**Folding six-rotor crop sprayer, 20 L: product brief**

**Who needs it**
- Contract sprayers and mid-size farms with wet, steep or small fields where a tractor cannot go.
- One operator brings it in a pickup, unfolds it at the field edge, and refills and changes batteries all day.

**What it is**
- A battery-powered, folding, six-rotor drone that sprays liquid on crops.

**Goals and targets**
- Payload: 20 L of water-based spray.
- Take-off mass, full: 50 kg at most.
- Total thrust: at least 1.6 times the full weight.
- Hover with a full tank: at least 7 minutes on one charge.
- Spray flow: at least 2.4 L/min, through standard flat-fan tips.
- Ready to fly: no wider than 2.8 m over the turning blades, no taller than 750 mm.
- Folded: stands within a 1.5 m square on a pickup bed.
- One person folds and unfolds it without tools.
- Filler opening: at least 80 mm clear, for pouring from a canister.
- The strainer can be cleaned with liquid still in the tank.

**Loads and duty**
- Many short flights a day, each from full to empty.
- Brakes in flight at up to half g with a full tank.
- Stands on a 15 degree slope, full or empty, without tipping.

**Environment**
- 0 to 40 °C, dust, spray mist and farm chemicals; rinsed down after work.

**Volume and cost**
- 150 a year.
- A mid-priced working machine. Cost matters, and so does quick repair with ordinary tools.

**Left open**
- Layout, materials, processes and suppliers.

**Design reasoning**

## What 50 kg asks of six rotors

At the mass limit each rotor holds 50 × 9.81 / 6 = 82 N in hover, and 1.6 times that is 131 N. I size for a 150 N peak. That peak at the end of an arm is the main structural load. A full tank weighs about 22 kg with its shell, so at full thrust (900 N on 48 kg, 1.9 g) it presses on its mounts with 410 N.

## Rotor size, fold and tank

| Question | Option | Result |
|---|---|---|
| Propeller | 700 mm | Hover power rises to 6.0 × 780/700 = 6.7 kW: 7.0 min, no reserve |
| | 887 mm, the most that 2.8 m allows | Folded width about 1.5 m, at the limit; 115 N m at the arm root instead of 99 |
| | **780 mm, motors 850 mm from the centre** | 2.48 m wide, 70 mm between discs |
| Fold | Sideways | Thrust does not press the joint shut: an upright pin and its fork carry the full 63 N m, and any play there tilts the rotor |
| | Upward, pin above the tube | Thrust opens the joint, and the latch carries 1.1 kN |
| | **Downward, pin below the tube** | Thrust shuts the joint |
| Tank | Slung under the frame | The same tank, with its top 704 mm above the ground, lifts the hub tops to about 804 mm |
| | **Standing through the frame** | 704 mm overall |
| Arm tube | Carbon | Saves about 0.8 kg over 3.66 m of tube, at a higher price |
| | **Aluminium** | 1.8 kg, drilled and clamped with ordinary tools |

The battery hangs behind the tank. With the rest taken as centred, the balance point lies (20 × 72 − 6.3 × 105)/48 = 16 mm ahead of the rotors' centre when full. Empty, it lies 6.3 × 105/28 = 24 mm behind. The rotors trim that.

## Motor, propeller and heat

Each outrunner drives its hub directly: 3.4 N m rated, 5.7 N m peak at 4,000 rpm. Torque follows thrust, so hover at 82 N needs 5.7 × 82/150 = 3.1 N m. Two sealed 6901 bearings carry a 12 mm shaft.

The blades fold on 8 mm shoulder screws, held at both ends between the hub and a top plate. A 74 g blade centred 170 mm from the shaft pulls 0.074 × 0.170 × 419² = 2.2 kN.

The motor bell is also a fan. Ten vanes under its closed crown draw air through a 4 mm gap below the magnet ring and throw it out of ten ports in the rim. I estimate about 80 °C in the windings in hover on a 40 °C day, to be tested.

## An arm that thrust keeps shut

The rotor is 415 mm outside the fold seam, and the pin lies 32 mm below the tube's axis. Peak thrust gives 150 × 0.419 = 63 N m, which presses the tops of the two knuckles together. Over the 55 mm from pin to contact this is 1.1 kN, or 20 MPa in the 6 mm pin in double shear. The sprung latch only holds the arm's weight on the ground.

At 75 degrees down the pod stops 13 mm above the ground. Friction washers give 5.6 N m, which over 1.31 rad takes 7.3 J, about what a dropped arm brings.

At the root, two clamps 40 mm apart hold the tube. The longer arms bring 150 × 0.662 = 99 N m there: 59 MPa in the plain 40 × 1.5 mm wall. The outer clamp sees 2.6 kN, or 150 MPa in each of its two M4 screws. The cable window between the clamps is the weak section. The strips above and below it see up to about 190 MPa, with the round hole taken as square, against a 276 MPa yield.

## Nozzles that must fold too

Four nozzles hang under the front and side pods. On a rigid rod, the drip stop of a folded arm would end 24 mm below ground level. So each rod has a friction hinge that sets it 40 degrees inboard before folding. A silicone boot lets the rod bend when it strikes something.

A 5 L/min, 4 bar pump feeds four size 015 tips. Each passes 0.59 L/min at 3 bar and 0.68 at 4 bar, 2.7 L/min in all. A tap above the strainer lets its bowl come off with the tank full.

## Tank, tray and legs

The tank stands on a lattice tray, carried by the skids' side braces and a front cross tube. In a half-g stop the liquid tips it with 100 N × 0.2 m = 20 N m, or 120 N at the cross tube 165 mm ahead. Rubber edging on the frame plates keeps the tank off their edges.

The skids are 498 mm apart, each with a straight run of 485 mm.

## Making 150 a year

| Pieces | Material | Process | What it asks of the shape |
|---|---|---|---|
| Centre plates, tray, hub plates | 6061-T6 | Laser-cut | Flat, one thickness |
| Arm tubes | 6061-T6 | Sawn, drilled | Straight, cross holes only |
| Knuckles, latches, clamps, pod mounts | 6061-T6 | Milled | Cutter radii in inside corners |
| Bells, stator carriers | 6061-T6 | Turned, then milled | Round bodies |
| Skids and side braces | 6061-T6 | Skids bent soft, braces sawn and welded in, then aged | 50 mm bends |
| Blades | PA6-GF30 | Injection moulded round a steel bush | Draft, thin root |
| Tank | HDPE | Rotationally moulded | Even 3 mm wall, round corners |
| Tank fittings | HDPE | Turned, spin-welded | Round |
| Canopy | ABS | Vacuum-formed | Open below |
| Battery box and rails | 5052-H32 | Laser-cut; box folded | Simple bends |
| Feet, rod boots | EPDM, silicone | Moulded | Must strip off a core |

Blades repay a mould for each hand at 900 a year. One tank per machine does not repay a blow mould.

Bought: motor kits, speed controllers, battery, avionics, pump, flow meter, strainer, nozzles and push-in fittings.

## Power and hoses

A 44.4 V, 22 Ah pack feeds a board at the tail, and leads run inside each arm tube. Folding pulls (32 − 5) mm × 1.31 rad = 35 mm of cable across the seam. Springy turns in the outer tube hold 50 mm. Spray hoses run outside, tied under four arms.

## Assembly and service

1. Join the skids, cross tube and tray, then fit the pump, meter and camera.
2. Set the lower plate, with its electronics and the battery box, on the legs and screw it on from below.
3. Lay the arms in their lower clamp halves, then fit the caps and upper plate.
4. Fit the canopy, lower the tank through it, and drive four screws from below.
5. Add nozzles and propellers. The battery slides in from the tail.

A propeller comes off with four screws. The canopy comes off only after the tank.

## Check against the brief

| Target | Verdict |
|---|---|
| 20 L | Met: about 19.2 + 2.1 = 21.3 L to the filler's lip, and 0.6 L less if the moulding shrinks 1% too far each way. A tank 30 mm lower would hold only 19.2 L; above the canopy it measures about 7 dm² inside, so those 30 mm add 7 × 0.3 = 2.1 L |
| 50 kg | Not shown: the budget is 25 kg empty plus 20 kg, but my estimate for the aluminium build is nearer 28 kg, so 48 kg, 4% under the limit; to be weighed |
| Thrust 1.6 | Limited to 60 A, a rotor gives about 150 × (60/64)^(2/3) = 144 N: 6 × 144/(50 × 9.81) = 1.76, for short bursts; to be tested |
| Hover 7 min | 977 Wh × 0.8 / 6 kW = 7.8 min at 45 kg, about 7.1 min at 48 kg, but 6.7 min at 50 kg: a reserve needs a lighter build or a larger pack; to be tested |
| Flow 2.4 L/min | 2.7 L/min at 4 bar; to be tested |
| 2.8 m wide, 750 mm tall | Met: 2.48 m and 704 mm |
| Folded 1.5 m square | Met: about 1.3 × 1.2 m |
| Folds by hand | Met: finger latches and friction hinges; lifting an arm takes about 7.3/0.43 + 5.6/0.42 = 30 N at its pod |
| Filler 80 mm | Met: 94 mm |
| Strainer | Met: the tap above it holds back the tank |
| Half-g braking | Not shown: 20 N m over tank bosses 36 mm apart pulls the rear two with up to 280 N each; the 3 mm floor round them is to be worked out, then tested |
| Many flights a day | Not shown: each one loads the cable window's strips to about 190 × 82/150 = 104 MPa; their fatigue life must be calculated |
| 15 degree slope | Met: with the balance point no higher than 492 mm, about 27 degrees sideways and 20 lengthwise |
| 0 to 40 °C | To be tested, with the winding estimate above |
| Mist, dust, rinsing | To be tested: in the motors only the bearings are sealed, and the air gaps admit mist |
| Farm chemicals | Open: solvents in some products swell EPDM and attack ABS, so the cap gasket and canopy must be checked against the buyer's list, not yet in |
| Quick repair | Met for propellers and nozzles; a bent arm tube is replaced together with its bonded knuckle |
| Mid price | Not costed: parts and labour at 150 a year are still to be priced |

Other trade-offs:
- The battery plug is the only hard isolator. It sits amid the rotors, out of reach while they turn, and only the transmitter disarms them. What stops them if that link fails must be settled before release.
- The arm outlets have no fuses of their own. A shorted lead could burn before the battery's 400 A fuse blows, so each outlet must get one. Still to be worked out are its rating, above an arm's 60 A peak but low enough to save the lead, the short-circuit current that it must break, and its room on the board.
- At 150 N of thrust the arm plugs would see 64 A against a 60 A rating. One that overheats can stop a rotor in flight, so each speed controller is set to draw at most 60 A from the battery.
- Blade-root fatigue and hard landings still need tests.

The model below doesn't have the arm fuses yet, and they hold up its release for flight.

design.py (build123d, millimetres) builds the pieces and their assembly, and ends with product, the parts list, where each made piece names the folder of its shop programs. Its other words: bodies: what moves as one, the first standing still; joins: how the copies of a body hold; joints: a tree, each at 0 in the pose drawn; holds_by: the pair that keeps a setting, or hand, or load; stops: copies that meet at the end of a range; springs: their two ends; cables: drawn only; order: each copy with the way it comes from, and how far; show: about six seconds of the product at work; comes_out: pulls right out; carries: the load of its use; yearly: how many are made in a year; spec: the ratings, loads, sizes and flows of such a product; drives: what moves each axis; tools: tool points with their payload; balances: it walks, flies, swims or balances. Part 1 of 4:

FILE: design.py
"""Folding six-rotor crop sprayer, 20 litres. x runs toward the tail, y across, z up."""

import functools
import math

from build123d import *


# ---- Layout
ROTOR_CIRCLE = 850
ARM_Z = 492
SPLAY = 27  # front and rear arms, from the long axis
ARM_BEARINGS = (90, 150, 210, 270, 330, 30)
ARM_HEADINGS = (90, 180 - SPLAY, 180 + SPLAY, 270, 360 - SPLAY, SPLAY)
PROP_ANGLES = (176, 52, 128, 155, 65, 131)  # arms 1, 3 and 5 turn clockwise
NOZZLE_ARMS = (0, 1, 2, 3)
FRONT_ARMS = (1, 2)
FOLD_REACH = 415  # fold seam to motor axis

# ---- Screws
PITCH = {2.5: 0.45, 3: 0.5, 4: 0.7, 5: 0.8, 6: 1.0}
CLEAR = {2.5: 2.7, 3: 3.4, 4: 4.5, 5: 5.5, 6: 6.6}
LEAD_IN = 0.5
CLINCH_HOLE, CLINCH_BODY = {4: 5.4, 5: 6.4}, {4: 7.9, 5: 8.7}
RUBBER_GRIP, RUBBER_SQUEEZE = 0.6, 0.4  # under size on a tube; pressed out of a flat seal

TUBE_D, TUBE_WALL = 40, 1.5
TUBE_GAP = 10  # from the fold seam to each tube's end
OUTER_TUBE = 353
LONG_TUBE, SHORT_TUBE = 285, 201
CABLE_WINDOW, WINDOW_BORE, WINDOW_LIP = 20, 17, (2.5, 1.5)  # between the root clamps, with its grommet
LOOM_D, LOOM_AT = 9, (9, -5)  # an arm's three leads in their braided sleeve, and its lane beside the struts
LOOP_X, LOOP_R, LOOP_PITCH, LOOP_SIXTHS = 84, 15, 96, 10  # the loom's springy turns hold 50 mm, and the fold takes 35

PLATE_T, PLATE_GAP = 3, 49
DECK_Z = ARM_Z - PLATE_GAP / 2
ROOF_Z = ARM_Z + PLATE_GAP / 2 + PLATE_T
BELLY_Z = DECK_Z - PLATE_T
PLATE_OUTLINE = ((-256, 70), (-250, 140), (-217, 195), (152, 195), (194, 112), (212, 45))
CLAMP_W, CLAMP_T, CLAMP_SLIT, CLAMP_PITCH = 58, 12, 1, 49
CLAMP_INSET, CLAMP_SPAN, CLAMP_THREAD = 8, 40, 10
WINDOW_X = CLAMP_INSET + CLAMP_SPAN / 2
FRAME_POSTS = [(x, side * y) for x, y in ((-246, 60), (-70, 185), (85, 185), (200, 40)) for side in (-1, 1)]
FRAME_POST_D, FRAME_POST_THREAD = 10, 10
TANK_GAP = 5  # room for the moulding's 1% and for the swell of a full tank
EDGING_L, EDGING_T, EDGING_LIP, EDGING_X = 100, 1.5, 4, -90  # rubber keeps the tank off the plates' edges
HATCH = (122, 136, 128)  # centre, length and width of the upper plate's opening
GROMMETS, GROMMET_HOLE = ((164, 0), (-216, 0)), 30  # battery leads, leads to the spray gear
CANOPY_POSTS = [(x, side * y) for x, y in ((-205, 45), (62, 82)) for side in (-1, 1)]
POST_H = 25
TEE_AT = (-112, 150)
MAIN_TEE_AT, LUG_THREAD = (-240, 0), 8
ANTENNA_AT = (148, 172)

# ---- Fold joint: origin on the seam, x outward
SLEEVE_D, SLEEVE_L, SLEEVE_FLAT, SLEEVE_BORE = 45, 60, 21.5, 34
SOCKET_D = TUBE_D + 0.3  # a glue line remains on a drawn tube at its upper limit
CROSS_BOLT_X, CROSS_BOLT_HOLE = 42, 5.3
STRUT_D, STRUT_WALL, STRUT_L = 8, 1.4, 39.2  # bonded through both walls of the tube, which it saves from being crushed
STRUT_HOLE = STRUT_D + 0.1
SEAM_ROUND, BUNG_X, BUNG_T = 3, -9.5, 6  # the loom is gripped in a bung behind the seam, and bends over rounded edges
HEAD_L, HEAD_W, LAND = 18, 29, 2  # the land runs beside each lug
PIN_AT, PIN_D, PIN_L, EYE_R = (-4, -32), 6, 30, 8
TONGUE_W, BUSH_D = 16, 8
# The pin's nut is drawn up until the fork squeezes two fibre washers with 1.6 kN: their 5.6 N m takes the 7 J of an arm that is let go
FRICTION_T, CONE_H, NUT_WASHER_T = 0.5, 1.8, 1
FOLD_ANGLE, HEEL_L = 75, 9  # at the stop the pod is 13 mm clear of the ground
LATCH_W, LATCH_PLAY, POST_T, LATCH_FLOOR, LATCH_BED = 16, 0.4, 4, 23.5, 34
LATCH_AT, LATCH_PIN, LATCH_OPEN = (13, 29), 4, 20
CATCH_X, CATCH_TOP, HOOK_GAP = -12, 30.5, 0.03
# The seam's gap leaves the hook room to drop in: on the ground the arm hangs on the hook, and thrust shuts the seam
SEAM_GAP, SEAM_SHUT = 0.15, -0.15  # mm, degrees
LATCH_TOP, LATCH_UNDER, LATCH_FILLET, POST_R = 42, 37, 2.1, 6
SPRING_X, SPRING_D, SPRING_WIRE, SPRING_SEAT = 22.5, 6, 0.8, 1.5
SPRING_L = LATCH_UNDER - LATCH_FLOOR + 2 * SPRING_SEAT
SPRING_FREE, SPRING_POCKET = 20, 6.5
TIE_X, TIE_W, TIE_T, TIE_TURN = 57.5, 3.6, 1.2, 32

# ---- Motor pod: origin where the motor axis meets the tube axis, x outward
POD_D, POD_TOP, POD_BOTTOM, POD_WALL, POD_DECK = 91, 3, -23, 3, 4
NECK_END, NECK_ROOT, NECK_W, NECK_R, NECK_FLANGE = -105, -48, 62, 23, 9.5
TUBE_END = TUBE_GAP + OUTER_TUBE - FOLD_REACH
CAP_SCREWS = [(x, y) for x in (-95, -79) for y in (-26.5, 26.5)]
CAP_FLANGE, CAP_SEAT, CAP_GAP, CAP_BLEND, CAP_SPOT, CAP_THREAD = 6, 5.5, 1, 6.5, 7.5, 7.2
POD_CHAMFER = 0.8
POD_PIN_X, POD_PIN, POD_PIN_L = -95, 4, 8  # stands in a hole in the tube: it clocks the pod and keeps it on
LEAD_HOLE, LEAD_Z = 18, -11  # the arm's plug passes the hole, and the slit grommet goes on after
PHASE_AT, PHASE_HOLE, PHASE_LEAD = (0, 34), 15, 4
PHASE_PLUG_D, PHASE_PLUG_FLAT, PHASE_PLUG_Z, PHASE_SOCKET = 12, 5, (-17, 1.5), 9  # the lid's socket goes onto it as the lid shuts
LID_T, LID_SPIGOT, LID_DISH, LID_SCREW_R = 4, 1, 70, 38.5
LID_ROUND, LID_THREAD = 3.5, 6.5
DRAIN_AT, DRAIN_D = (0, -28), 3  # lets out what washes in through the motor
MOTOR_SCREW_R, MOTOR_THREAD, PILOT_D = 18, 9.5, 28
STATOR_D, STATOR_H, STATOR_BORE, STATOR_Z, SLOTS, POLES = 83, 18, 46, 9, 36, 42
AIR_GAP, MAGNET_T, COIL_END = 0.4, 2, 3.5
CARRIER_TOP, CARRIER_FOOT, CARRIER_NOSE, CARRIER_RIB, CARRIER_VENT = 32, 50, 28, 21, 6.5
CARRIER_VENTS, VENT_MOUTH = 4, 4.5  # each vent opens sideways through a slot of this height in the foot
BEARING_BORE, BEARING_D, BEARING_W, RACE_D = 12, 24, 6, 15.8  # 6901
BEARING_SEAT, BEARING_SLIDE = BEARING_D - 0.01, BEARING_D + 0.02  # K7 below, where the thrust goes in; G7 above
WAVE_BORE, WAVE_D, WAVE_T, WAVE_H = 19.6, 23.6, 0.3, 1.2  # under the upper outer ring, it preloads both bearings
AIR_INLET = 4  # cooling air comes in all round, between the deck and the magnet ring
RING_Z, RING_TOP = POD_TOP + AIR_INLET, 31
RING_BORE = STATOR_D + 2 * (AIR_GAP + MAGNET_T)
BELL_EDGE, BELL_TOP, BELL_FLAT, BELL_UNDER, BELL_SPIGOT = 37.5, 42, 48, 35.5, 3
# The bell is a fan: vanes under its shut crown draw the air up through the stator and throw it out of ports in the rim
VANES, VANE_T, VANE_GAP, VANE_FILLET, FAN_EYE = 10, 2, 1.5, 3, 48  # the gap is over the coils
AIR_PORT_H, AIR_PORT_ARC, AIR_PORT_CUTTER, AIR_PORT_PATH = 4, 9.5, 20, 49  # a disc cutter sweeps the arc at this radius
SHAFT_HEAD_D, SHAFT_HEAD_H, SHAFT_SEAT, SHAFT_SHORT, SHAFT_THREAD = 16, 3, 13, 0.6, 12.5
SPACER_D, SPACER_BORE = 15.6, 12.1
HUB_SCREWS = [(x, y) for x in (-11, 11) for y in (-15.5, 15.5)]
PIVOT_R, PIVOT_D, HUB_W, HUB_DISC, HUB_DISC_T, HUB_T = 40, 8, 22, 48, 4, 11
ROOT_T, ROOT_W, ROOT_BUSH, WASHER_T, HUB_PLATE_T = 9, 30, 12, 0.2, 3
DISC_H = 0.55  # each of two disc springs in series: 153 N, and still 85 N with 0.45 mm of slack in the stack
PILLAR_H = 2 * WASHER_T + ROOT_T + 2 * DISC_H
PIVOT_L = 16
PIVOT_SUNK = PIVOT_L - PILLAR_H - HUB_PLATE_T  # the shoulder stands in the hub, and takes the blade's pull off the thread
PILLAR_GAP = 16  # from a pivot to the pillar that stops its blade
HUB_SLOT, HUB_POCKET = (14, 14, 7), 13  # centre, length, width; depth in the hub
PLATE_WAIST, PLATE_LOBE = 17, 25
BLADE_Z = BELL_TOP + HUB_T + WASHER_T + ROOT_T / 2

# Rows: distance from the pivot, leading edge, chord, pitch angle, thickness, camber, rise
BLADE_ROWS = ((13, 10, 20, 0, 5.6, 0, 0), (25, 13.5, 30, 3, 5.8, 0, 0), (45, 15, 41, 14, 5.7, 1, 0), (70, 18, 58, 19, 5, 2, 0),
              (95, 19, 65, 18, 4.4, 2.6, 0), (140, 18, 61, 15, 4.2, 2.5, 0.5), (200, 16, 52, 12, 3.6, 2, 1.5),
              (260, 13, 42, 10, 3, 1.6, 2.5), (310, 10, 32, 9, 2.5, 1.2, 3.5), (335, 7, 26, 8, 2.2, 1, 4), (350, 3, 18, 8, 1.8, 0.6, 4))
TRAILING_EDGE, GATE_X = 0.9, -14.7
ROOT_FULL, ROOT_L, ROOT_END, ROOT_DRAFT = 15, 30, (18, 3), 1  # the root tapers into the aerofoil between the two lengths
EYE_T, EYE_BOSS = 6, 18  # only a boss round the bush has the root's full thickness

# ---- Nozzle drop, under the pod
ROOT_Z = POD_BOTTOM - LID_T
# A friction hinge close under the lid sets the rod inboard, so that the nozzle clears the ground when the arm folds
DROP_SKEW = 35  # the hinge stands askew, so that a front nozzle passes beside the leg
DROP_PITCH, DROP_FOOT, DROP_FLANGE = 34, (44, 16), 2.5
DROP_FOLD, DROP_EAR, DROP_EAR_T, DROP_HOLE, DROP_SPRING_H = 40, 7, 5, 5.1, 0.56
DROP_Z = ROOT_Z - DROP_FLANGE - DROP_EAR
BOOT_D, BOOT_BORE, BOOT_L, BOOT_GRIP = 23, 15, 45, 12
BAND_W, BAND_INSET, BAND_SEAT, BAND_T = 5, 2, 21.8, 0.6
BOOT_TOP = DROP_Z - DROP_EAR - LEAD_IN
ROD_D, ROD_WALL, ROD_L = 18, 1.5, 78
ROD_TOP = BOOT_TOP - BOOT_L + BOOT_GRIP
ROD_SLOT = (14, 42, 9)  # the hose's way in: from, to (below the rod's top), width
NOZZLE_Z = ROD_TOP - ROD_L
NOZZLE_L, NOZZLE_CAP_L, NOZZLE_SCREW_Z, NOZZLE_LUG = 41, 21, 7, 13
ROD_SWING, ROD_PIVOT = 55, BOOT_TOP - BOOT_L / 2  # the boot bends when the nozzle meets something
HOSE_D, MAIN_HOSE_D = 8, 12
COUPLING_AT, COUPLING_SLOPE, COUPLING_L = (-64, -52), 24, 34
TEE_DROP, TEE_PORT = 13, 23

# ---- Landing gear: corners of a leg's centre line, as half length, half track, height
GEAR_X, LEG_D, LEG_WALL, LEG_BEND = -36, 20, 2.5, 50
FOOT_D, FOOT_L, FOOT_TURN = 25, 92, 35  # a wall thin enough to strip off its bent core
FOOT_BORE, FOOT_SLIT = LEG_D + 0.1, 1.5  # it opens over the painted skid, and peels off when worn
LEG_TOP, LEG_KNEE, LEG_HEEL = (138, 166, BELLY_Z), (256, 185, 135), (322, 249, FOOT_D / 2)
SOCKET_L, SOCKET_W, SOCKET_BASE, SOCKET_SEAT, SOCKET_BOLT, SOCKET_FLANGE, SOCKET_VENT = 42, 26, 20, 12, 31, 8, 14
SOCKET_PITCH, SOCKET_WING, SOCKET_WING_W = 22, 17, 12  # three screws from below, clear of the leaning leg
SOCKET_SCREWS = ((-SOCKET_PITCH, 0), (SOCKET_PITCH, -SOCKET_WING), (SOCKET_PITCH, SOCKET_WING))
BRACE_Z, BRACE_D, BRACE_WALL = 259, 18, 2
TRAY_X, TRAY_T = -72, 5
SADDLE_PITCH, SADDLE_L, SADDLE_T, SADDLE_H = 28, 40, 12, 12.5
TRAY_Z = BRACE_Z + SADDLE_H
CROSS_Z = TRAY_Z + TRAY_T + SADDLE_H
TEE_H, TEE_D, TEE_REACH, TEE_SEAT, TEE_EAR, TEE_EAR_W, TEE_SLIT = 26, 27, 34, 14, 19, 14, 2
TRAY_LATTICE = (((-17, 120), (17, 120), (0, 160)), ((-20, 88), (20, 88), (20, 18)), ((-22, 62), (-22, 7), (8, 7)))
TRAY_WINDOWS = [*([(TRAY_X + x, s * y) for x, y in corners] for s in (-1, 1) for corners in TRAY_LATTICE),
                [(-166, -72), (-110, -72), (-110, 10)], [(-166, -46), (-166, 16), (-124, 16)]]
FRONT_SADDLES = (-33, 62)

TANK_W, TANK_WALL, TANK_R = 268, 3, 10
TANK_FRONT, TANK_BACK, TANK_NOSE, TANK_TAIL, TANK_CHEST = -173, 33, -218, 88, -188
TANK_FLOOR, CHEST_Z = 279, 356
POCKET_Z, POCKET_W = 290, 68  # a recess in each side takes the bosses
POCKET_Y, POCKET_R, POCKET_RAMP = 88, 16, 14  # the floor drains between the two
NECK_AT, NECK_TILT = (-146, 657), 11
NECK_SEAT, NECK_ROUND = 120, 5.5
TANK_CHAMFER = ((TANK_NOSE, 62), (-150, TANK_W / 2))
NOSE_Z, TAIL_Z = 635, 655
DOME_AT, DOME_R, DOME_H, DOME_FOOT = -4, 68, 55, 76
ARCH_X, ARCH_Z, ARCH_R = -105, 662, 24  # from the filler's seat to the dome, whose air it lets out as the tank fills
FILLER_D, FILLER_BORE, FILLER_H, FILLER_PITCH, FILLER_HOLE = 104, 94, 21, 3, 99
CAP_D, CAP_H, CAP_ROOF, GASKET_T, VENT_D = 116, 22, 4, 2, 12
CAP_RIM, CAP_DISH = 1.2, 104
CAP_ROUND, CAP_RELIEF, THREAD_START, FLUTES, FLUTE_D, FLUTE_DEPTH = 3, 5, 7, 24, 10, 1
TANK_BOSSES = [(TRAY_X + x, y) for x in (-18, 18) for y in (-104, 104)]
BOSS_D, BOSS_HOLE = 24, 10
OUTLET_BORE, PORT_END, PORT_THREAD = 13, -1.5, 10
OUTLET_AT, OUTLET_HOLE, OUTLET_D, OUTLET_L, G38, G38_PITCH = (-141, 62), 22, 30, 14, 16.66, 1.337  # G3/8 port

# ---- Spray gear on the tray
PUMP_AT, METER_AT, CAMERA_X = (-202, 18), (-202, -62), -277
PUMP_D, PUMP_CAN, PUMP_PORT, METER_STEM, METER_HEAD, METER_PORT = 48, 68, 42, 22, 54, 23
PUMP_SCREWS = [(x, y) for x in (-21, 21) for y in (-28, 28)]
METER_SCREWS = [(-18, 0), (18, 0)]
CAMERA_SCREWS = (-20, 20)
ELBOW_D, ELBOW_H, ELBOW_REACH, ELBOW_SOCKET, METER_FOOT = 21, 18, 30, 23, 234
SUCTION_Z, PUMP_PORT_Z = 247, METER_FOOT - ELBOW_H
FILTER_D, FILTER_L, FILTER_PORT, FILTER_SOCKET, FILTER_WAY = 30, 72, 32, 15, 40  # under the outlet; its way through the tray
TAP_Z, TAP_D, TAP_BORE, TAP_BODY = -14, 12, 7, 22
FILTER_Z = TANK_FLOOR - OUTLET_L - FILTER_PORT

# ---- Canopy: creases from the rim up to the floor of the tank's well, at stations from nose to tail (x, half width, z)
CANOPY_WALL, CANOPY_RIM, CHIN_Z = 2, 464, 432
WELL_Z = ROOF_Z + POST_H + CANOPY_WALL
CHIN = (60, 138)  # half widths at its lower edge and at the rim
NOTCH_W, WELL_GAP = 47, 3
SEAL_W, SEAL_T, SEAL_SQUEEZE, SEAL_WASHER_T = 8, 8, 2, 1  # sponge under the well's floor shuts the gap round the tank
SCUPPER_X, SCUPPER_W, SCUPPER_FALL, SCUPPER_DRAFT = 92, 32, 3, 25  # the well drains through it and over the tail
CANOPY_NET = (
    (8, (-284, 40), (-280, 40, 489), (-268, 40, 494), (-262, 38, 548), (-261, 37, 554),
     (-258, 36, 569), (-240, 34, 571), (-231, 32, 571), (-224, 30)),
    (5, (-283, 54), (-279, 54, 491), (-267, 53, 496), (-261, 51, 548), (-253, 50, 552),
     (-251, 49, 569), (-240, 45, 571), (-230, 41, 571), (-223, 38)),
    (8, (-278, 104), (-275, 103, 497), (-264, 101, 502), (-258, 98, 549), (-251, 97, 553),
     (-249, 97, 569), (-238, 86, 570), (-228, 72, 570), (-221, 68)),
    (5, (-274, 122), (-271, 120, 499), (-262, 117, 504), (-256, 110, 551), (-250, 107, 557),
     (-247, 105, 580), (-231, 96, 581), (-217, 83, 575), (-211, 78)),
    (6, (-264, 146), (-260, 144, 497), (-258, 143, 516), (-251, 145, 548), (-247, 143, 560),
     (-243, 139, 580), (-222, 123, 581), (-196, 105, 578), (-191, 100)),
    (6, (-225, 208), (-220, 202, 524), (-222, 183, 538), (-220, 155, 547), (-218, 149, 556),
     (-218, 146, 581), (-200, 136, 582), (-177, 123, 581), (-173, 118)),
    (35, (-120, 208), (-118, 202, 537), (-122, 184, 552), (-125, 164, 559), (-132, 160, 566),
     (-139, 157, 583), (-146, 151, 584), (-153, 144, 583), (-151, 141)),
    (55, (30, 208), (30, 202, 520), (32, 184, 541), (34, 166, 551), (36, 160, 556),
     (38, 156, 567), (38, 150, 568), (38, 143, 567), (38, 141)),
    (6, (170, 208), (165, 202, 537), (163, 184, 541), (160, 168, 544), (146, 161, 547),
     (132, 155, 550), (114, 149, 554), (100, 142, 557), (95, 137)),
    (12, (213, 117), (207, 114, 530), (203, 111, 541), (196, 106, 549), (178, 102, 553),
     (152, 98, 555), (126, 95, 557), (101, 93, 559), (96, 91)),
    (8, (223, 79), (217, 76, 529), (211, 74, 540), (200, 72, 549), (180, 70, 552),
     (153, 68, 554), (126, 66, 556), (101, 65, 559), (96, 64)),
    (10, (228, 46), (222, 45, 518), (218, 44, 526), (210, 44, 530), (184, 43, 533),
     (154, 42, 540), (126, 41, 549), (101, 40, 558), (96, 39)),
)
CREASE_ROUND = 3.5

# ---- Battery, 12S 22 Ah, and its box
BATTERY = (116, 237, 173)
BOX_X, BOX_L, BOX_T, BOX_R, BOX_Z, BOX_FLANGE, BOX_DROP = 44, 108, 1.5, 2, 259, 21, 20
PAD, PAD_R = (80, 150, 5), 6
BOX_W = BATTERY[1] + 2 * PAD[2]
RAIL, RAIL_X, RAIL_PAD, RAIL_PAD_Y = (96, 50, 2), 96, (80, 15, 5), 105  # padded rails press on the battery's top edges
BOX_TOP = BELLY_Z - BOX_DROP - RAIL[2]
BOX_HANGERS = [(x, side * (BOX_W / 2 + 13)) for x in (56, 120) for side in (-1, 1)]
BOX_SCREW_Z, BOX_SCREW_INSET = (284, 342), 8
FRONT_X, FRONT_Z, FRONT_H, FRONT_FLANGE = 41, 272, 150, 20
STRAP_W, STRAP_T, STRAP_LAP = 25, 1.5, 120

# ---- Avionics
BATTERY_X, BATTERY_Z, PLUG_Z = FRONT_X + BOX_T + PAD[2], BOX_Z + BOX_T + PAD[2], 388
PLUG_NOSE, PLUG_BODY, PLUG_GRIP = (16, 40, 20), (26, 44, 26), 0.04
MAIN_LEAD, MAIN_LOOP, MAIN_LOOP_X = 8, 50, 215  # the loop lets the plug come out and swing clear of the battery
VOLTS = 44.4
BOARD_AT, BOARD_SIZE, BOARD_R, BOARD_T, BOARD_POST = (140, 0), (78, 124), 4, 2, 5
BOARD_Z = DECK_Z + BOARD_POST
BOARD_HOLES = [(x, y) for x in (-33, 33) for y in (-56, 56)]
ARM_PLUGS = ((-4, 40), (-22, 40), (-22, -40), (-4, -40), (20, -40), (20, 40))
PLUG_H, XT60_PITCH, XT60_HOLE, XT30_PITCH, XT30_HOLE = 20, 7.2, 4.5, 5, 1.8
PLUG_TOP = BOARD_Z + BOARD_T + PLUG_H
AUX_PLUGS = ((-31, 22), (-31, -22))  # pump, power module
MAIN_PADS, MAIN_HOLE = ((-26, 7.5), (-26, -7.5)), 5.2  # 6 AWG
# The battery leads come up through two holes in the board and arch over to their pads
RELIEF_HOLES, RELIEF_HOLE = [(GROMMETS[0][0] - BOARD_AT[0], y) for _, y in MAIN_PADS], 8.2
CONTROLLER_AT, POWER_MODULE_AT, RECEIVER_AT = (71, 0), (67, -100), (67, 100)
GNSS_AT = ((-226, 0), (180, -84))  # each sees the sky that the tank hides from the other; the compass in use is the front one
CONTROLLER, POWER_MODULE, RECEIVER, GNSS, ESC = (54, 72, 17), (44, 34, 13), (44, 30, 13), (44, 48, 13), (56, 38, 17)
JACK_L, JACK_W = 4, 5  # the signal plugs that stand out of a module's sides
MOTOR_JACKS, MOTOR_JACK_Z = (10, 4, 4, 10, 16, 16), 9  # along the flight controller, for arms 1 to 6
LINK_X, LINK_Z, FEED_X = 63, 7, 71  # links from the flight controller to its neighbours; the power module's feed
SPRAY_JACK, SPRAY_JACK_Z, VIDEO_X = -16, 13, 51  # pump and flow meter; the camera's plug on the receiver

UP = (Align.CENTER, Align.CENTER, Align.MIN)
DOWN = (Align.CENTER, Align.CENTER, Align.MAX)


# ---- Drawing aids

def polar(radius, angle):
    return radius * math.cos(math.radians(angle)), radius * math.sin(math.radians(angle))


def both_sides(half):
    """An outline that is symmetric about the x axis, from its +y half."""
    return [*half, *((x, -y) for x, y in reversed(half))]


def outline(points, mode=Mode.ADD):
    """A polygon in the open sketch, whichever way round its corners are listed."""
    area = sum(a[0] * b[1] - a[1] * b[0] for a, b in zip(points, [*points[1:], points[0]]))
    return Polygon(*(points if area > 0 else points[::-1]), align=None, mode=mode)


def touch(point, centre, radius, side):
    """Where a line from point touches the circle."""
    dx, dy = point[0] - centre[0], point[1] - centre[1]
    x, y = polar(radius, math.degrees(math.atan2(dy, dx) + side * math.acos(radius / math.hypot(dx, dy))))
    return centre[0] + x, centre[1] + y


def inside_corners(sketch):
    """The corners of a sketch at which a cutter's radius stays."""
    face = sketch.faces()[0]
    return [v for v in face.outer_wire().vertices()
            if sum(face.is_inside(Vector(v) + Vector(*polar(0.05, 5 + 15 * k))) for k in range(24)) > 13]


def turned(profile):
    """A solid of revolution about z from (radius, z) corners."""
    with BuildPart() as body:
        with BuildSketch(Plane.XZ):
            outline(profile)
        revolve(axis=Axis.Z)
    return body.part


def tapped(size, depth):
    """The room of a blind tapped hole, running down from z = 0."""
    core, bottom = (size - PITCH[size]) / 2, -depth - 3 * PITCH[size]
    return turned([(0, 0), (size / 2, 0), (size / 2, -depth), (core, -depth), (core, bottom), (0, bottom)])


def pipe(diameter, wall, length):
    with BuildPart() as tube:
        with BuildSketch():
            Circle(diameter / 2)
            Circle(diameter / 2 - wall, mode=Mode.SUBTRACT)
        extrude(amount=length)
    return tube.part


def facing(at, way, x=None):
    """A place whose z axis points the given way."""
    return Plane(origin=at, x_dir=x, z_dir=way).location


def rounded_path(corners, radius):
    """Straights and arcs along the corners: each bend as (start, middle, end, way in, way out)."""
    corners, bends = [Vector(c) for c in corners], []
    for before, at, after in zip(corners, corners[1:], corners[2:]):
        a, b = (at - before).normalized(), (after - at).normalized()
        half = math.radians(a.get_angle(b)) / 2
        reach = radius * math.tan(half)
        middle = at + (b - a).normalized() * (radius / math.cos(half) - radius) if half > 1e-4 else at
        bends.append((at - a * reach, middle, at + b * reach, a, b))
    return bends


# ---- Places

ARMS = [Pos(*polar(ROTOR_CIRCLE, b), ARM_Z) * Rot(0, 0, h) for b, h in zip(ARM_BEARINGS, ARM_HEADINGS)]
FOLDS = [arm * Pos(-FOLD_REACH, 0, 0) for arm in ARMS]
ROTORS = [arm * Rot(0, 0, a - h) for arm, a, h in zip(ARMS, PROP_ANGLES, ARM_HEADINGS)]
PIVOTS = [rotor * Rot(0, 0, a) * Pos(PIVOT_R, 0, BLADE_Z) for rotor in ROTORS for a in (0, 180)]
DROPS = [ARMS[k] for k in NOZZLE_ARMS]
ROOT_ENDS = [fold * Pos(-TUBE_GAP - (SHORT_TUBE if k in FRONT_ARMS else LONG_TUBE), 0, 0) for k, fold in enumerate(FOLDS)]
CLAMPS = [end * Pos(CLAMP_INSET + x, 0, 0) for end in ROOT_ENDS for x in (0, CLAMP_SPAN)]
CLAMP_SCREWS = [clamp * Pos(0, y, 0) for clamp in CLAMPS for y in (-CLAMP_PITCH / 2, CLAMP_PITCH / 2)]
ROOT_BOLTS = CLAMPS[::2]  # through the inner clamp, where the tube has no bending moment left
LID_SCREWS = [polar(LID_SCREW_R, 45 + 90 * k) for k in range(4)]
MOTOR_SCREWS = [polar(MOTOR_SCREW_R, 45 + 90 * k) for k in range(4)]
BOOT_SCREWS = [polar(DROP_PITCH / 2, DROP_SKEW + 180 * k) for k in range(2)]
BAND_LEVELS = (-BAND_INSET - BAND_W, BAND_INSET - BOOT_L)
FLIP = Rot(180, 0, 0)
ALONG_X, ALONG_Y = Rot(0, 90, 0), Rot(-90, 0, 0)
CORNERS = [(end, side) for side in (-1, 1) for end in (-1, 1)]
FILLER = Pos(NECK_AT[0], 0, NECK_AT[1]) * Rot(0, -NECK_TILT, 0)


def leg_point(z, end=1, side=1):
    """The centre of a leg's upper straight at height z."""
    share = (LEG_TOP[2] - z) / (LEG_TOP[2] - LEG_KNEE[2])
    x, y = (a + (b - a) * share for a, b in zip(LEG_TOP[:2], LEG_KNEE[:2]))
    return Vector(GEAR_X + end * x, side * y, z)


def leg_way(end=1, side=1):
    """Up along a leg."""
    return (leg_point(1, end, side) - leg_point(0, end, side)).normalized()


LEG_LEAN = leg_way().get_angle(Vector(0, 0, 1))
SOCKETS = [facing(leg_point(BELLY_Z, *c), (0, 0, 1), Vector(-leg_way(*c).X, -leg_way(*c).Y, 0)) for c in CORNERS]  # x toward the foot
LEGS = [socket * Rot(0, -LEG_LEAN, 0) for socket in SOCKETS]  # z up the leg
SKIDS = [Pos(GEAR_X, 0, 0) * Rot(0, 0, a) for a in (180, 0)]
CROSS_X, CROSS_Y, BRACE_Y = leg_point(CROSS_Z, -1).X, leg_point(CROSS_Z).Y, leg_point(BRACE_Z).Y
TEE_SKEW = leg_way(-1, -1).get_angle(Vector(0, 1, 0))
TEES = [facing(leg_point(CROSS_Z, -1, s), leg_way(-1, s), Vector(0, -s, 0) + leg_way(-1, s) * (s * leg_way(-1, s).Y)) for s in (-1, 1)]
SADDLES = [Pos(TRAY_X, s * BRACE_Y, BRACE_Z) for s in (-1, 1)] + [Pos(CROSS_X, y, CROSS_Z) * Rot(0, 0, 90) * FLIP for y in FRONT_SADDLES]  # z toward the tray
SADDLE_SCREWS = [saddle * Pos(0, y, SADDLE_H + TRAY_T) for saddle in SADDLES for y in (-SADDLE_PITCH / 2, SADDLE_PITCH / 2)]
SOCKET_HOLES = [socket * Pos(x, y, 0) for socket in SOCKETS for x, y in SOCKET_SCREWS]
TEE_HOLES = [MAIN_TEE_AT, *((TEE_AT[0], s * TEE_AT[1]) for s in (-1, 1))]
BRACE_L = 2 * (leg_point(BRACE_Z).X - GEAR_X - 6)
BOARD_SCREWS = [(BOARD_AT[0] + x, BOARD_AT[1] + y) for x, y in BOARD_HOLES]
PUMP_HOLES = [(PUMP_AT[0] + x, PUMP_AT[1] + y) for x, y in PUMP_SCREWS]
METER_HOLES = [(METER_AT[0] + x, METER_AT[1] + y) for x, y in METER_SCREWS]
CAMERA_HOLES = [(CAMERA_X, y) for y in CAMERA_SCREWS]
ANTENNAS = [(ANTENNA_AT[0], s * ANTENNA_AT[1]) for s in (-1, 1)]


def plan(places):
    return [(p.position.X, p.position.Y) for p in places]


# ---- Canopy

def inset_net(net, wall):
    """The net moved inward by wall: each node keeps that distance from the faces that meet in it."""
    moved = []
    for i, column in enumerate(net):
        moved.append([])
        for j, node in enumerate(column):
            round_ = (node - net[i - 1][j], net[(i + 1) % len(net)][j] - node)
            up = [column[k + 1] - column[k] for k in (j - 1, j) if 0 <= k < len(column) - 1]
            normals = [u.cross(r).normalized() for u in up for r in round_]
            shift = Vector()
            for _ in range(12):
                shift += sum((n * (-wall - n.dot(shift)) for n in normals), Vector()) * (1.5 / len(normals))
            if j in (0, len(column) - 1):
                shift += up[0] * ((-wall * bool(j) - shift.Z) / up[0].Z)
            moved[-1].append(node + shift)
    return moved


def scupper(wall):
    """The gutter through the well's rear bank, or with wall the room that it takes under the canopy."""
    half, high = SCUPPER_W / 2, POST_H
    flare = high * math.tan(math.radians(SCUPPER_DRAFT))
    with BuildPart() as gutter:
        with BuildSketch(Plane(Pos(SCUPPER_X, 0, WELL_Z) * Rot(0, SCUPPER_FALL, 0) * Plane.YZ.offset(-high).location)) as section:
            outline([(-half, 0), (half, 0), (half + flare, high), (-half - flare, high)])
            fillet(section.vertices().group_by(Axis.Y)[0], 2 * CREASE_ROUND)
            if wall:
                offset(amount=wall)
        extrude(amount=4 * high)
    return gutter.part


@functools.cache
def canopy_body(wall=0.0, foot=0.0):
    """The canopy as a solid, or with wall the room under it; foot carries the skirt further down."""
    half = [[Vector(*row[1], CHIN_Z - 10), *map(Vector, row[2:-1]), Vector(*row[-1], WELL_Z)] for row in CANOPY_NET]
    outer = half + [[Vector(p.X, -p.Y, p.Z) for p in column] for column in reversed(half)]
    net = inset_net(outer, wall) if wall else outer
    net = [[c[0] + (c[1] - c[0]) * (-foot / (c[1].Z - c[0].Z)), *c[1:]] for c in net]
    blends = [row[0] for row in CANOPY_NET + CANOPY_NET[::-1]]

    def toward(a, b, outer_a, outer_b, reach):
        """Where a corner's rounding ends on the line a to b: square under where it ends on the outside."""
        end = outer_a + (outer_b - outer_a) * min(reach / (outer_b - outer_a).length, 0.42)
        return a + (b - a) * min(max((end - a).dot(b - a) / (b - a).length ** 2, 0.3 / (b - a).length), 0.48)

    def crease(nodes, outside):
        """One closed line round the canopy, with its corners rounded."""
        edges = []
        for i, node in enumerate(nodes):
            before, after = (toward(node, nodes[k % len(nodes)], outside[i], outside[k % len(nodes)], blends[i]) for k in (i - 1, i + 1))
            edges.append([before, node, after])
        return Wire([e for a, b in zip(edges, edges[1:] + edges[:1]) for e in (Edge.make_bezier(*a), Edge.make_line(a[2], b[0]))])

    def rounding(columns, j):
        """The three lines through which crease j is rounded."""
        along = [(outer[(i + 1) % len(outer)][j] - o[j]).normalized() + (o[j] - outer[i - 1][j]).normalized() for i, o in enumerate(outer)]
        below, above = ([toward(c[j], c[k], o[j], o[k], CREASE_ROUND / math.sin(math.radians(a.get_angle(o[k] - o[j]))))
                         for c, o, a in zip(columns, outer, along)] for k in (j - 1, j + 1))
        return below, [(a + b) / 4 + c[j] / 2 for a, b, c in zip(below, above, columns)], above

    faces, last = [], crease([c[0] for c in net], [c[0] for c in outer])
    ends = [Face(last)]
    for j in range(1, len(net[0]) - 1):
        rings = [crease(*pair) for pair in zip(rounding(net, j), rounding(outer, j))]
        faces += [*Shell.make_loft([last, rings[0]], ruled=True).faces(), *Shell.make_loft(rings).faces()]
        last = rings[-1]
    floor = crease([c[-1] for c in net], [c[-1] for c in outer])
    return Solid(Shell([*faces, *Shell.make_loft([last, floor], ruled=True).faces(), *ends, Face(floor)])).fix() - scupper(wall)


def tank_way(room):
    """The tank's body in plan, with room all round."""
    (x0, y0), (x1, y1) = TANK_CHAMFER
    with BuildSketch() as way:
        outline(both_sides([(TANK_CHEST, y0 + (y1 - y0) * (TANK_CHEST - x0) / (x1 - x0)), (x1, y1), (TANK_BACK, y1)]))
        fillet(way.vertices(), TANK_R)
        offset(amount=room)
    return way.sketch


def make_canopy():
    """Vacuum-formed hood; its front face stands upright under the bumper line"""
    with BuildPart() as canopy:
        add(canopy_body())
        add(canopy_body(CANOPY_WALL, 5), mode=Mode.SUBTRACT)
        with BuildSketch(Plane.YZ.offset(-300)):  # rim, with the chin left standing
            outline([(-250, 400), (250, 400), (250, CANOPY_RIM), (CHIN[1], CANOPY_RIM), (CHIN[0], CHIN_Z),
                     (-CHIN[0], CHIN_Z), (-CHIN[1], CANOPY_RIM), (-250, CANOPY_RIM)])
        extrude(amount=100, mode=Mode.SUBTRACT)
        with Locations((50, 0, CANOPY_RIM)):
            Box(500, 500, 60, align=DOWN, mode=Mode.SUBTRACT)
        with BuildSketch(*(Plane(clamp * Rot(0, 90, 0)) for clamp in CLAMPS[1::2])):  # arm notches
            with Locations((40, 0)):
                SlotCenterToCenter(80, NOTCH_W)
        extrude(amount=100, mode=Mode.SUBTRACT)
        with BuildSketch(Plane.XY.offset(WELL_Z + 1)):  # tank opening and screw holes
            add(tank_way(WELL_GAP))
            with Locations(*CANOPY_POSTS):
                Circle(2.5)
        extrude(amount=-5, mode=Mode.SUBTRACT)
    return canopy.part


def make_tank_seal():
    """Stuck under the well's floor, it presses on the tank all round"""
    with BuildPart() as seal:
        with BuildSketch():
            add(tank_way(SEAL_W - SEAL_SQUEEZE))
            add(tank_way(-SEAL_SQUEEZE), mode=Mode.SUBTRACT)
        extrude(amount=SEAL_T)
    return seal.part


# ---- Tank

def sharp(part, edge):
    """Whether the faces on the two sides of an edge meet at an angle."""
    normals = [face.normal_at(edge @ 0.5) for face in part.faces() if any(edge.is_same(e) for e in face.edges())]
    return len(normals) == 2 and normals[0].get_angle(normals[1]) > 5


def tank_pocket(wall):
    """A recess in the floor's edge with ramps all round, or with wall its hump inside the tank."""
    depth = POCKET_Z - TANK_FLOOR
    shift = wall * math.tan(math.atan2(depth, POCKET_RAMP) / 2)
    with BuildPart() as pocket:
        for z, more in ((POCKET_Z, shift), (TANK_FLOOR - depth, shift + 2 * POCKET_RAMP)):
            with BuildSketch(Plane.XY.offset(z + wall)):
                with Locations((0, POCKET_Y + POCKET_W)):
                    RectangleRounded(POCKET_W + 2 * more, 2 * (POCKET_W + more), POCKET_R + more)
        loft(ruled=True)
        fillet(pocket.edges().group_by(Axis.Z)[-1], TANK_R + 2 + wall)
    return pocket.part


@functools.cache
def tank_body(wall=0.0):
    """The tank as a solid, or with wall the room inside it."""
    rake = math.degrees(math.atan2(TAIL_Z - NOSE_Z, TANK_TAIL - TANK_NOSE))
    deck = Plane(Pos(TANK_NOSE, 0, NOSE_Z) * Rot(0, -rake, 0) * Pos(DOME_AT - TANK_NOSE, 0, 0))
    with BuildPart() as body:
        with BuildSketch(Plane.XZ) as side:  # the chest above the pump
            outline([(TANK_FRONT, TANK_FLOOR), (TANK_BACK, TANK_FLOOR), (TANK_BACK, 554), (TANK_TAIL, 557), (TANK_TAIL, TAIL_Z),
                     (TANK_NOSE, NOSE_Z), (TANK_NOSE, 586), (TANK_CHEST, 562), (TANK_CHEST, CHEST_Z + 16), (TANK_FRONT, CHEST_Z)])
            fillet(side.vertices(), TANK_R + 2)
            if wall:
                offset(amount=-wall)
        extrude(amount=TANK_W / 2, both=True)
        with BuildSketch() as plan_view:
            (x0, y0), (x1, y1) = TANK_CHAMFER
            outline(both_sides([(x0 - (x1 - x0) / 4, y0 - (y1 - y0) / 4), (x1, y1), (2 * TANK_TAIL, y1)]))
            fillet(plan_view.vertices().filter_by_position(Axis.X, x1 - 1, x1 + 1), 2 * TANK_R)
            if wall:
                offset(amount=-wall)
        extrude(amount=700, mode=Mode.INTERSECT)
        with Locations((TRAY_X, 0, 0)), PolarLocations(0, 2):
            add(tank_pocket(wall), mode=Mode.SUBTRACT)
        rims = body.edges().filter_by_position(Axis.Z, 0, TANK_FLOOR + wall + 0.1).filter_by_position(Axis.X, TRAY_X - POCKET_W,
                                                                                                      TRAY_X + POCKET_W)
        fillet([e for e in rims if abs(e.center().Y) < TANK_W / 2 - wall - 1], TANK_R + 2 - wall)
        fillet([e for e in body.edges() if sharp(body.part, e)], TANK_R - wall)
        with BuildSketch(Plane(deck.location * Rot(90, 0, 0))) as dome:
            with Locations((0, DOME_H - DOME_R)):
                Circle(DOME_R)
            outline([(-DOME_FOOT - 10, -5), (0, DOME_FOOT / 2), (DOME_FOOT + 10, -5),
                     (DOME_FOOT + 10, -DOME_R), (-DOME_FOOT - 10, -DOME_R)])
            fillet([v for v in inside_corners(dome.sketch_local) if v.Y > 0], TANK_R - 2)
            if wall:
                offset(amount=-wall)
            outline([(0, -wall - 1), (DOME_FOOT + 6, -wall - 1), (DOME_FOOT + 6, DOME_R), (0, DOME_R)], Mode.INTERSECT)
        revolve(axis=Axis(deck.origin, deck.z_dir))
        with BuildPart(Plane(FILLER).offset(-wall)) as collar:  # the filler's seat
            Cylinder(NECK_SEAT / 2 - wall, NECK_SEAT / 3, align=DOWN)
            fillet(collar.faces().sort_by(Axis.Z)[-1].edges(), NECK_ROUND - wall)
        fillet([e for e in body.edges().filter_by(GeomType.ELLIPSE) if abs((e.arc_center - FILLER.position).Y) < 1 and sharp(body.part, e)],
               2 + wall)
        with BuildSketch(Plane.YZ.offset(ARCH_X)):
            with Locations((0, ARCH_Z - ARCH_R)):
                Circle(ARCH_R - wall)
        extrude(amount=DOME_AT - ARCH_X)
        fillet([e for e in body.edges(Select.NEW) if sharp(body.part, e)], 2 + wall)
    return body.part


def make_tank():
    with BuildPart() as tank:
        add(tank_body())
        add(tank_body(TANK_WALL), mode=Mode.SUBTRACT)
        with Locations(FILLER):
            Cylinder(FILLER_HOLE / 2, 4 * TANK_WALL, mode=Mode.SUBTRACT)
        with Locations((*OUTLET_AT, TANK_FLOOR)):
            Cylinder(OUTLET_HOLE / 2, 4 * TANK_WALL, mode=Mode.SUBTRACT)
    return tank.part


# ---- Propeller

def chord_point(row, share, lift, hand):
    """A point of a blade section: share of the chord from the leading edge, lift above the chord."""
    x, lead, chord, pitch, _, _, rise = row
    along, a = (0.3 - share) * chord, math.radians(pitch)
    return Vector(x, hand * (lead - 0.3 * chord + along * math.cos(a) - lift * math.sin(a)),
                  rise + along * math.sin(a) + lift * math.cos(a))


def camber(row, share):
    return row[5] * (4 * share * (1 - share) - 0.84)


def aerofoil(row, hand):
    """A four-digit aerofoil with a blunt trailing edge."""
    def skin(share, side):
        form = 2.969 * math.sqrt(share) - 1.26 * share - 3.516 * share ** 2 + 2.843 * share ** 3 - 1.036 * share ** 4
        return chord_point(row, share, camber(row, share) + side * (row[4] * form + TRAILING_EDGE * share) / 2, hand)

    shares = (0.02, 0.08, 0.2, 0.4, 0.7, 1)
    points = [*(skin(s, 1) for s in shares[::-1]), skin(0, 1), *(skin(s, -1) for s in shares)]
    steps = [*(-math.sqrt(s) for s in shares[::-1]), 0, *(math.sqrt(s) for s in shares)]
    return Face(Wire([Edge.make_spline(points, parameters=steps), Edge.make_line(points[-1], points[0])]))


def blade_foil(hand):
    with BuildPart() as foil:
        loft([aerofoil(row, hand) for row in BLADE_ROWS])
    return foil.part


def blade_root():
    """The eye bears the blade's 2.2 kN at 4000 rpm with 18 MPa across its bush."""
    half = ROOT_W / 2
    flare = (PILLAR_GAP - half) / (HUB_W / 2)  # the flanks meet the hub's pillar at a quarter turn
    with BuildPart() as root:
        with BuildSketch():
            Circle(half)
            outline(both_sides([(0, half), (ROOT_FULL, half + flare * ROOT_FULL), (ROOT_L, ROOT_END[0] / 2)]))
            with Locations((GATE_X, 0)):  # flat for the gate
                Rectangle(ROOT_W, ROOT_W, align=(Align.MAX, Align.CENTER), mode=Mode.SUBTRACT)
        extrude(amount=EYE_T / 2, taper=ROOT_DRAFT)
        with BuildSketch(Plane.XZ):
            outline([(ROOT_FULL, EYE_T / 2), (ROOT_L, ROOT_END[1] / 2), (ROOT_L, EYE_T / 2)])
        extrude(amount=ROOT_W, both=True, mode=Mode.SUBTRACT)
        with Locations((0, 0, EYE_T / 2)):
            Cone(EYE_BOSS / 2, EYE_BOSS / 2 - LEAD_IN, (ROOT_T - EYE_T) / 2, align=UP)
        mirror(about=Plane.XY)
    return root.part


def blade(hand):
    """Origin on the pivot, x along the blade; hand 1 turns counter-clockwise seen from above. Blades are paired by moment on a balancer."""
    with BuildPart() as part:
        add(blade_foil(hand))
        add(blade_root())
        Cylinder(ROOT_BUSH / 2, ROOT_T, mode=Mode.SUBTRACT)
    return part.part


BUSH_BORE = PIVOT_D + 0.05


def make_blade_bush():
    """Moulded into the blade's eye"""
    return pipe(ROOT_BUSH, (ROOT_BUSH - BUSH_BORE) / 2, ROOT_T)


def make_blade_ccw():
    return blade(1)


def make_blade_cw():
    return blade(-1)

# ---- Landing gear

def skid_corners():
    """The skid's centre line about its own middle, from the front leg's top to the rear leg's."""
    top = Vector(LEG_TOP) - leg_way() * SOCKET_SEAT
    half = [top, Vector(LEG_KNEE), Vector(LEG_HEEL)]
    return [Vector(-p.X, p.Y, p.Z) for p in half] + half[::-1]


def make_skid():
    """Bent soft; aged to T6 with its brace welded in."""
    corners = skid_corners()
    with BuildPart() as skid:
        with BuildLine() as path:
            at = corners[0]
            for start, middle, end, _, _ in rounded_path(corners, LEG_BEND):
                Line(at, start)
                ThreePointArc(start, middle, end)
                at = end
            Line(at, corners[-1])
        with BuildSketch(Plane(corners[0], z_dir=corners[1] - corners[0])):
            Circle(LEG_D / 2)
            Circle(LEG_D / 2 - LEG_WALL, mode=Mode.SUBTRACT)
        sweep(path=path.line)
        with Locations(*(SKIDS[1].inverse() * leg * Pos(0, 0, -SOCKET_BOLT) * ALONG_Y for leg in LEGS[2:])):
            Cylinder(CLEAR[4] / 2, 2 * LEG_D, mode=Mode.SUBTRACT)
    return skid.part


def make_foot():
    """Origin where the skid's bend begins; the sleeve runs straight along -x and curls toward +z."""
    with BuildPart() as foot:
        with BuildLine(Plane.XZ) as path:
            Line((-FOOT_L, 0), (0, 0))
            CenterArc((0, LEG_BEND), LEG_BEND, -90, FOOT_TURN)
        with BuildSketch(Plane.YZ.offset(-FOOT_L)):
            Circle(FOOT_D / 2)
            Circle(FOOT_BORE / 2, mode=Mode.SUBTRACT)
            Rectangle(FOOT_SLIT, FOOT_D, align=(Align.CENTER, Align.MIN), mode=Mode.SUBTRACT)
        sweep(path=path.line)
    return foot.part


def foot_places():
    front, rear = rounded_path(skid_corners(), LEG_BEND)[1:3]
    rise = lambda way: Vector(0, way.Y, way.Z)
    pair = [facing(front[2], rise(-front[3]), (-1, 0, 0)), facing(rear[0], rise(rear[4]), (1, 0, 0))]
    return [skid * place for skid in SKIDS for place in pair]


def make_side_brace():
    """Coped to both legs of a skid; origin in its middle."""
    middle = Vector(GEAR_X, BRACE_Y, BRACE_Z)
    with BuildPart() as brace:
        with Locations(Pos(-BRACE_L / 2, 0, 0) * ALONG_X):
            add(pipe(BRACE_D, BRACE_WALL, BRACE_L))
        with Locations(*(facing(leg_point(BRACE_Z, end) - middle, leg_way(end)) for end in (-1, 1))):
            Cylinder(LEG_D / 2, 4 * LEG_D, mode=Mode.SUBTRACT)
        Cylinder(1.5, BRACE_D, align=DOWN, mode=Mode.SUBTRACT)  # vent for welding
    return brace.part


def make_cross_tube():
    return pipe(BRACE_D, BRACE_WALL, 2 * (CROSS_Y - TEE_SEAT))


def make_leg_clamp():
    """z up the leg, x toward the cross tube."""
    with BuildPart() as clamp:
        with BuildSketch() as plan_view:
            Circle(TEE_D / 2)
            Rectangle(TEE_REACH, TEE_D, align=(Align.MIN, Align.CENTER))
            Rectangle(TEE_EAR + 5, TEE_EAR_W, align=(Align.MAX, Align.CENTER))
            fillet(inside_corners(plan_view.sketch_local), 3.5)
            Circle(LEG_D / 2, mode=Mode.SUBTRACT)
            Rectangle(TEE_REACH, TEE_SLIT, align=(Align.MAX, Align.CENTER), mode=Mode.SUBTRACT)
        extrude(amount=TEE_H / 2, both=True)
        with Locations(Rot(0, TEE_SKEW, 0) * Pos(0, 0, TEE_SEAT)):
            Cylinder(BRACE_D / 2 + 0.05, TEE_REACH, align=UP, mode=Mode.SUBTRACT)
        with Locations(Pos(-TEE_EAR, 0, 0) * ALONG_Y):
            Cylinder(CLEAR[4] / 2, TEE_D, align=UP, mode=Mode.SUBTRACT)
            Cylinder(2, TEE_D, align=DOWN, mode=Mode.SUBTRACT)
    return clamp.part


def make_leg_socket():
    """Origin where the leg's axis meets the lower plate; the leg leans toward +x."""
    lean, half = Rot(0, -LEG_LEAN, 0), SOCKET_W / 2
    with BuildPart() as socket:
        with BuildSketch(Plane.XZ) as side:
            Rectangle(2 * SOCKET_PITCH + SOCKET_WING_W, SOCKET_FLANGE, align=(Align.CENTER, Align.MAX))
            Rectangle(SOCKET_W, SOCKET_BASE, rotation=LEG_LEAN, align=(Align.CENTER, Align.MAX))
            Rectangle(4 * SOCKET_W, SOCKET_W, align=(Align.CENTER, Align.MIN), mode=Mode.SUBTRACT)
            fillet(inside_corners(side.sketch_local), 3.2)
        extrude(amount=half, both=True)
        with BuildSketch():
            with Locations((SOCKET_PITCH, 0)):
                SlotCenterToCenter(2 * SOCKET_WING, SOCKET_WING_W, rotation=90)
        extrude(amount=-SOCKET_FLANGE)
        with BuildSketch(Plane(lean).offset(-SOCKET_BASE)):
            RectangleRounded(SOCKET_W, SOCKET_W, 9)
        extrude(amount=SOCKET_BASE - SOCKET_L)
        with Locations(lean * Pos(0, 0, -SOCKET_SEAT)):
            Cylinder(LEG_D / 2 + 0.1, SOCKET_L, align=DOWN, mode=Mode.SUBTRACT)
            Cylinder(SOCKET_VENT / 2, SOCKET_L, align=UP, mode=Mode.SUBTRACT)  # room for a screw head under the plate
        with Locations(lean * Pos(0, 0, -SOCKET_BOLT) * ALONG_Y):
            Cylinder(CLEAR[4] / 2, 2 * SOCKET_W, mode=Mode.SUBTRACT)
        with Locations(*SOCKET_SCREWS):
            Cylinder(CLEAR[4] / 2, SOCKET_FLANGE, align=DOWN, mode=Mode.SUBTRACT)
    return socket.part


def make_saddle():
    """Half of a tube clamp; the tube runs along x."""
    with BuildPart() as saddle:
        with BuildSketch(Plane.YZ) as side:
            with Locations((0, CLAMP_SLIT / 2)):
                Rectangle(SADDLE_L, SADDLE_H - CLAMP_SLIT / 2, align=(Align.CENTER, Align.MIN))
            chamfer(side.vertices().group_by(Axis.Y)[-1], 1.5)
            Circle(BRACE_D / 2, mode=Mode.SUBTRACT)
        extrude(amount=SADDLE_T / 2, both=True)
        with Locations((0, -SADDLE_PITCH / 2), (0, SADDLE_PITCH / 2)):
            Cylinder(CLEAR[4] / 2, SADDLE_H, align=UP, mode=Mode.SUBTRACT)
    return saddle.part


def make_tray():
    """Lattice plate on the braces: it carries the tank, and on its tongue the pump, the meter and the camera."""
    x, end, nose = TRAY_X, BRACE_Y + SADDLE_PITCH / 2 + 9, CAMERA_X - 14
    with BuildPart() as tray:
        with BuildSketch() as plate:
            outline(both_sides([(nose, 36), (CROSS_X - 20, 78), (-176, 90), (x - 34, 90), (x - 34, 122),
                                (x - 15, end), (x + 15, end), (x + 34, 122), (x + 34, 70)]))
            with Locations((METER_AT[0], METER_AT[1] - 30)):
                SlotCenterToCenter(60, METER_STEM + 1, rotation=90, mode=Mode.SUBTRACT)
            fillet([v for v in plate.vertices() if abs(v.Y - METER_AT[1]) > 1], 4)
            for corners in TRAY_WINDOWS:
                with BuildSketch(mode=Mode.PRIVATE) as window:
                    outline(corners)
                    fillet(window.vertices(), 4)
                add(window.sketch, mode=Mode.SUBTRACT)
            with Locations(OUTLET_AT):  # the tank lifts out with its filter on
                Circle(FILTER_WAY / 2, mode=Mode.SUBTRACT)
                RectangleRounded(ELBOW_D + 4, ELBOW_REACH + 4, 4, align=(Align.CENTER, Align.MAX), mode=Mode.SUBTRACT)
            for places, size in (([PUMP_AT], PUMP_D + 1), (TANK_BOSSES, CLEAR[6]),
                                 (plan(SADDLE_SCREWS) + PUMP_HOLES + METER_HOLES + CAMERA_HOLES, CLEAR[4])):
                with Locations(*places):
                    Circle(size / 2, mode=Mode.SUBTRACT)
        extrude(amount=TRAY_T)
    return tray.part


# ---- Centre frame

def centre_plate(holes):
    """The outline, tank opening and screw holes that both plates share, and further holes as (places, size)."""
    with BuildSketch() as plate:
        outline(both_sides(PLATE_OUTLINE))
        fillet(plate.vertices(), 8)
        add(tank_way(TANK_GAP), mode=Mode.SUBTRACT)
        for places, size in ((plan(CLAMP_SCREWS) + FRAME_POSTS, CLEAR[4]), *holes):
            with Locations(*places):
                Circle(size / 2, mode=Mode.SUBTRACT)
    return plate.sketch


def make_lower_plate():
    holes = ((plan(SOCKET_HOLES), CLINCH_HOLE[4]), (plan(ROOT_BOLTS), CLINCH_HOLE[5]), (BOX_HANGERS, CLEAR[4]),
             (BOARD_SCREWS + TEE_HOLES, CLEAR[3]), (GROMMETS, GROMMET_HOLE), (ANTENNAS, 6.5))
    with BuildPart() as plate:
        extrude(centre_plate(holes), amount=PLATE_T)
    return plate.part


def make_upper_plate():
    with BuildPart() as plate:
        extrude(centre_plate([(CANOPY_POSTS, CLEAR[4]), (plan(ROOT_BOLTS), CLEAR[5])]), amount=PLATE_T)
        with BuildSketch():
            with Locations((HATCH[0], 0)):
                RectangleRounded(*HATCH[1:], 16)
        extrude(amount=PLATE_T, mode=Mode.SUBTRACT)
    return plate.part


def root_clamp(hole):
    """The upper half as drawn; the tube runs along x."""
    with BuildPart() as half:
        with Locations((0, 0, CLAMP_SLIT / 2)):
            Box(CLAMP_T, CLAMP_W, (PLATE_GAP - CLAMP_SLIT) / 2, align=UP)
        Cylinder(TUBE_D / 2, CLAMP_T, rotation=(0, 90, 0), mode=Mode.SUBTRACT)
        with Locations((0, -CLAMP_PITCH / 2), (0, CLAMP_PITCH / 2)):
            Cylinder(hole / 2, PLATE_GAP, mode=Mode.SUBTRACT)
        Cylinder(CLEAR[5] / 2, PLATE_GAP, mode=Mode.SUBTRACT)
    return half.part


def make_clamp_base():
    """Tapped from both faces."""
    with BuildPart() as base:
        add(root_clamp(4 - PITCH[4]))
        with Locations(*((0, side * CLAMP_PITCH / 2, z) for side in (-1, 1) for z in (CLAMP_SLIT / 2, PLATE_GAP / 2 - CLAMP_THREAD))):
            Cylinder(2, CLAMP_THREAD, align=UP, mode=Mode.SUBTRACT)
    return base.part


def make_clamp_cap():
    return root_clamp(CLEAR[4])


def make_frame_post():
    """Tapped at both ends"""
    r = FRAME_POST_D / 2
    with BuildPart() as post:
        add(turned([(0, 0), (r - LEAD_IN, 0), (r, LEAD_IN), (r, PLATE_GAP - LEAD_IN), (r - LEAD_IN, PLATE_GAP), (0, PLATE_GAP)]))
        with Locations(FLIP, Pos(0, 0, PLATE_GAP)):
            add(tapped(4, FRAME_POST_THREAD), mode=Mode.SUBTRACT)
    return post.part


def make_board():
    """Power distribution board, coated with silicone varnish once its leads are on"""
    with BuildPart() as board:
        with BuildSketch():
            RectangleRounded(*BOARD_SIZE, BOARD_R)
            for places, size in ((BOARD_HOLES, 3.2), (MAIN_PADS, MAIN_HOLE), (RELIEF_HOLES, RELIEF_HOLE)):
                with Locations(*places):
                    Circle(size / 2, mode=Mode.SUBTRACT)
            for plugs, pitch, hole in ((ARM_PLUGS, XT60_PITCH, XT60_HOLE), (AUX_PLUGS, XT30_PITCH, XT30_HOLE)):
                with Locations(*plugs), GridLocations(0, pitch, 1, 2):
                    Circle(hole / 2, mode=Mode.SUBTRACT)
        extrude(amount=BOARD_T)
    return board.part


# ---- Arms

def arm_tube(length, holes):
    """Along x from its inner end; holes as (x, size, turn about the tube)."""
    with BuildPart() as tube:
        with Locations(ALONG_X):
            add(pipe(TUBE_D, TUBE_WALL, length))
        for x, size, turn in holes:
            with Locations(Pos(x, 0, 0) * Rot(turn, 0, 0)):
                Cylinder(size / 2, 2 * TUBE_D, mode=Mode.SUBTRACT)
    return tube.part


def inner_holes(length):
    return (WINDOW_X, CABLE_WINDOW, 90), (CLAMP_INSET, CLEAR[5], 0), (length + TUBE_GAP - CROSS_BOLT_X, STRUT_HOLE, 0)


OUTER_HOLES = ((CROSS_BOLT_X - TUBE_GAP, STRUT_HOLE, 0),)
POD_PIN_HOLE = (OUTER_TUBE + POD_PIN_X - TUBE_END, POD_PIN + 0.1)  # in the lower wall only


def make_long_tube():
    return arm_tube(LONG_TUBE, inner_holes(LONG_TUBE))


def make_short_tube():
    return arm_tube(SHORT_TUBE, inner_holes(SHORT_TUBE))


def make_outer_tube():
    with BuildPart() as tube:
        add(arm_tube(OUTER_TUBE, OUTER_HOLES))
        with Locations((POD_PIN_HOLE[0], 0, 0)):
            Cylinder(POD_PIN_HOLE[1] / 2, TUBE_D, align=DOWN, mode=Mode.SUBTRACT)
    return tube.part


def make_bolt_strut():
    return pipe(STRUT_D, STRUT_WALL, STRUT_L)


def knuckle_section(below, above):
    """The sleeve across the tube, with a land of the given width under it and one on top."""
    with BuildSketch() as section:
        Circle(SLEEVE_D / 2)
        Rectangle(SLEEVE_D, 2 * SLEEVE_FLAT, mode=Mode.INTERSECT)
        for width, height in ((below, -SLEEVE_D / 2), (above, LATCH_FLOOR)):
            if width:
                y, z = touch((width / 2, height), (0, 0), SLEEVE_D / 2, -math.copysign(1, height))
                outline([(y, z), (width / 2, height), (-width / 2, height), (-y, z)])
    return section.sketch


def knuckle_bore(way):
    """The tube's socket, the cable way and the cross bolt's hole, on the side of the seam that way points to."""
    socket, mouth = SOCKET_D / 2, SLEEVE_L
    with BuildPart() as bore:
        with Locations(Rot(0, 90 * way, 0)):
            add(turned([(0, 0), (SLEEVE_BORE / 2, 0), (SLEEVE_BORE / 2, TUBE_GAP), (socket, TUBE_GAP),
                        (socket, mouth - LEAD_IN), (socket + LEAD_IN, mouth), (0, mouth)]))
        with Locations((way * CROSS_BOLT_X, 0, 0)):
            Cylinder(CROSS_BOLT_HOLE / 2, 2 * SLEEVE_D)
    return bore.part
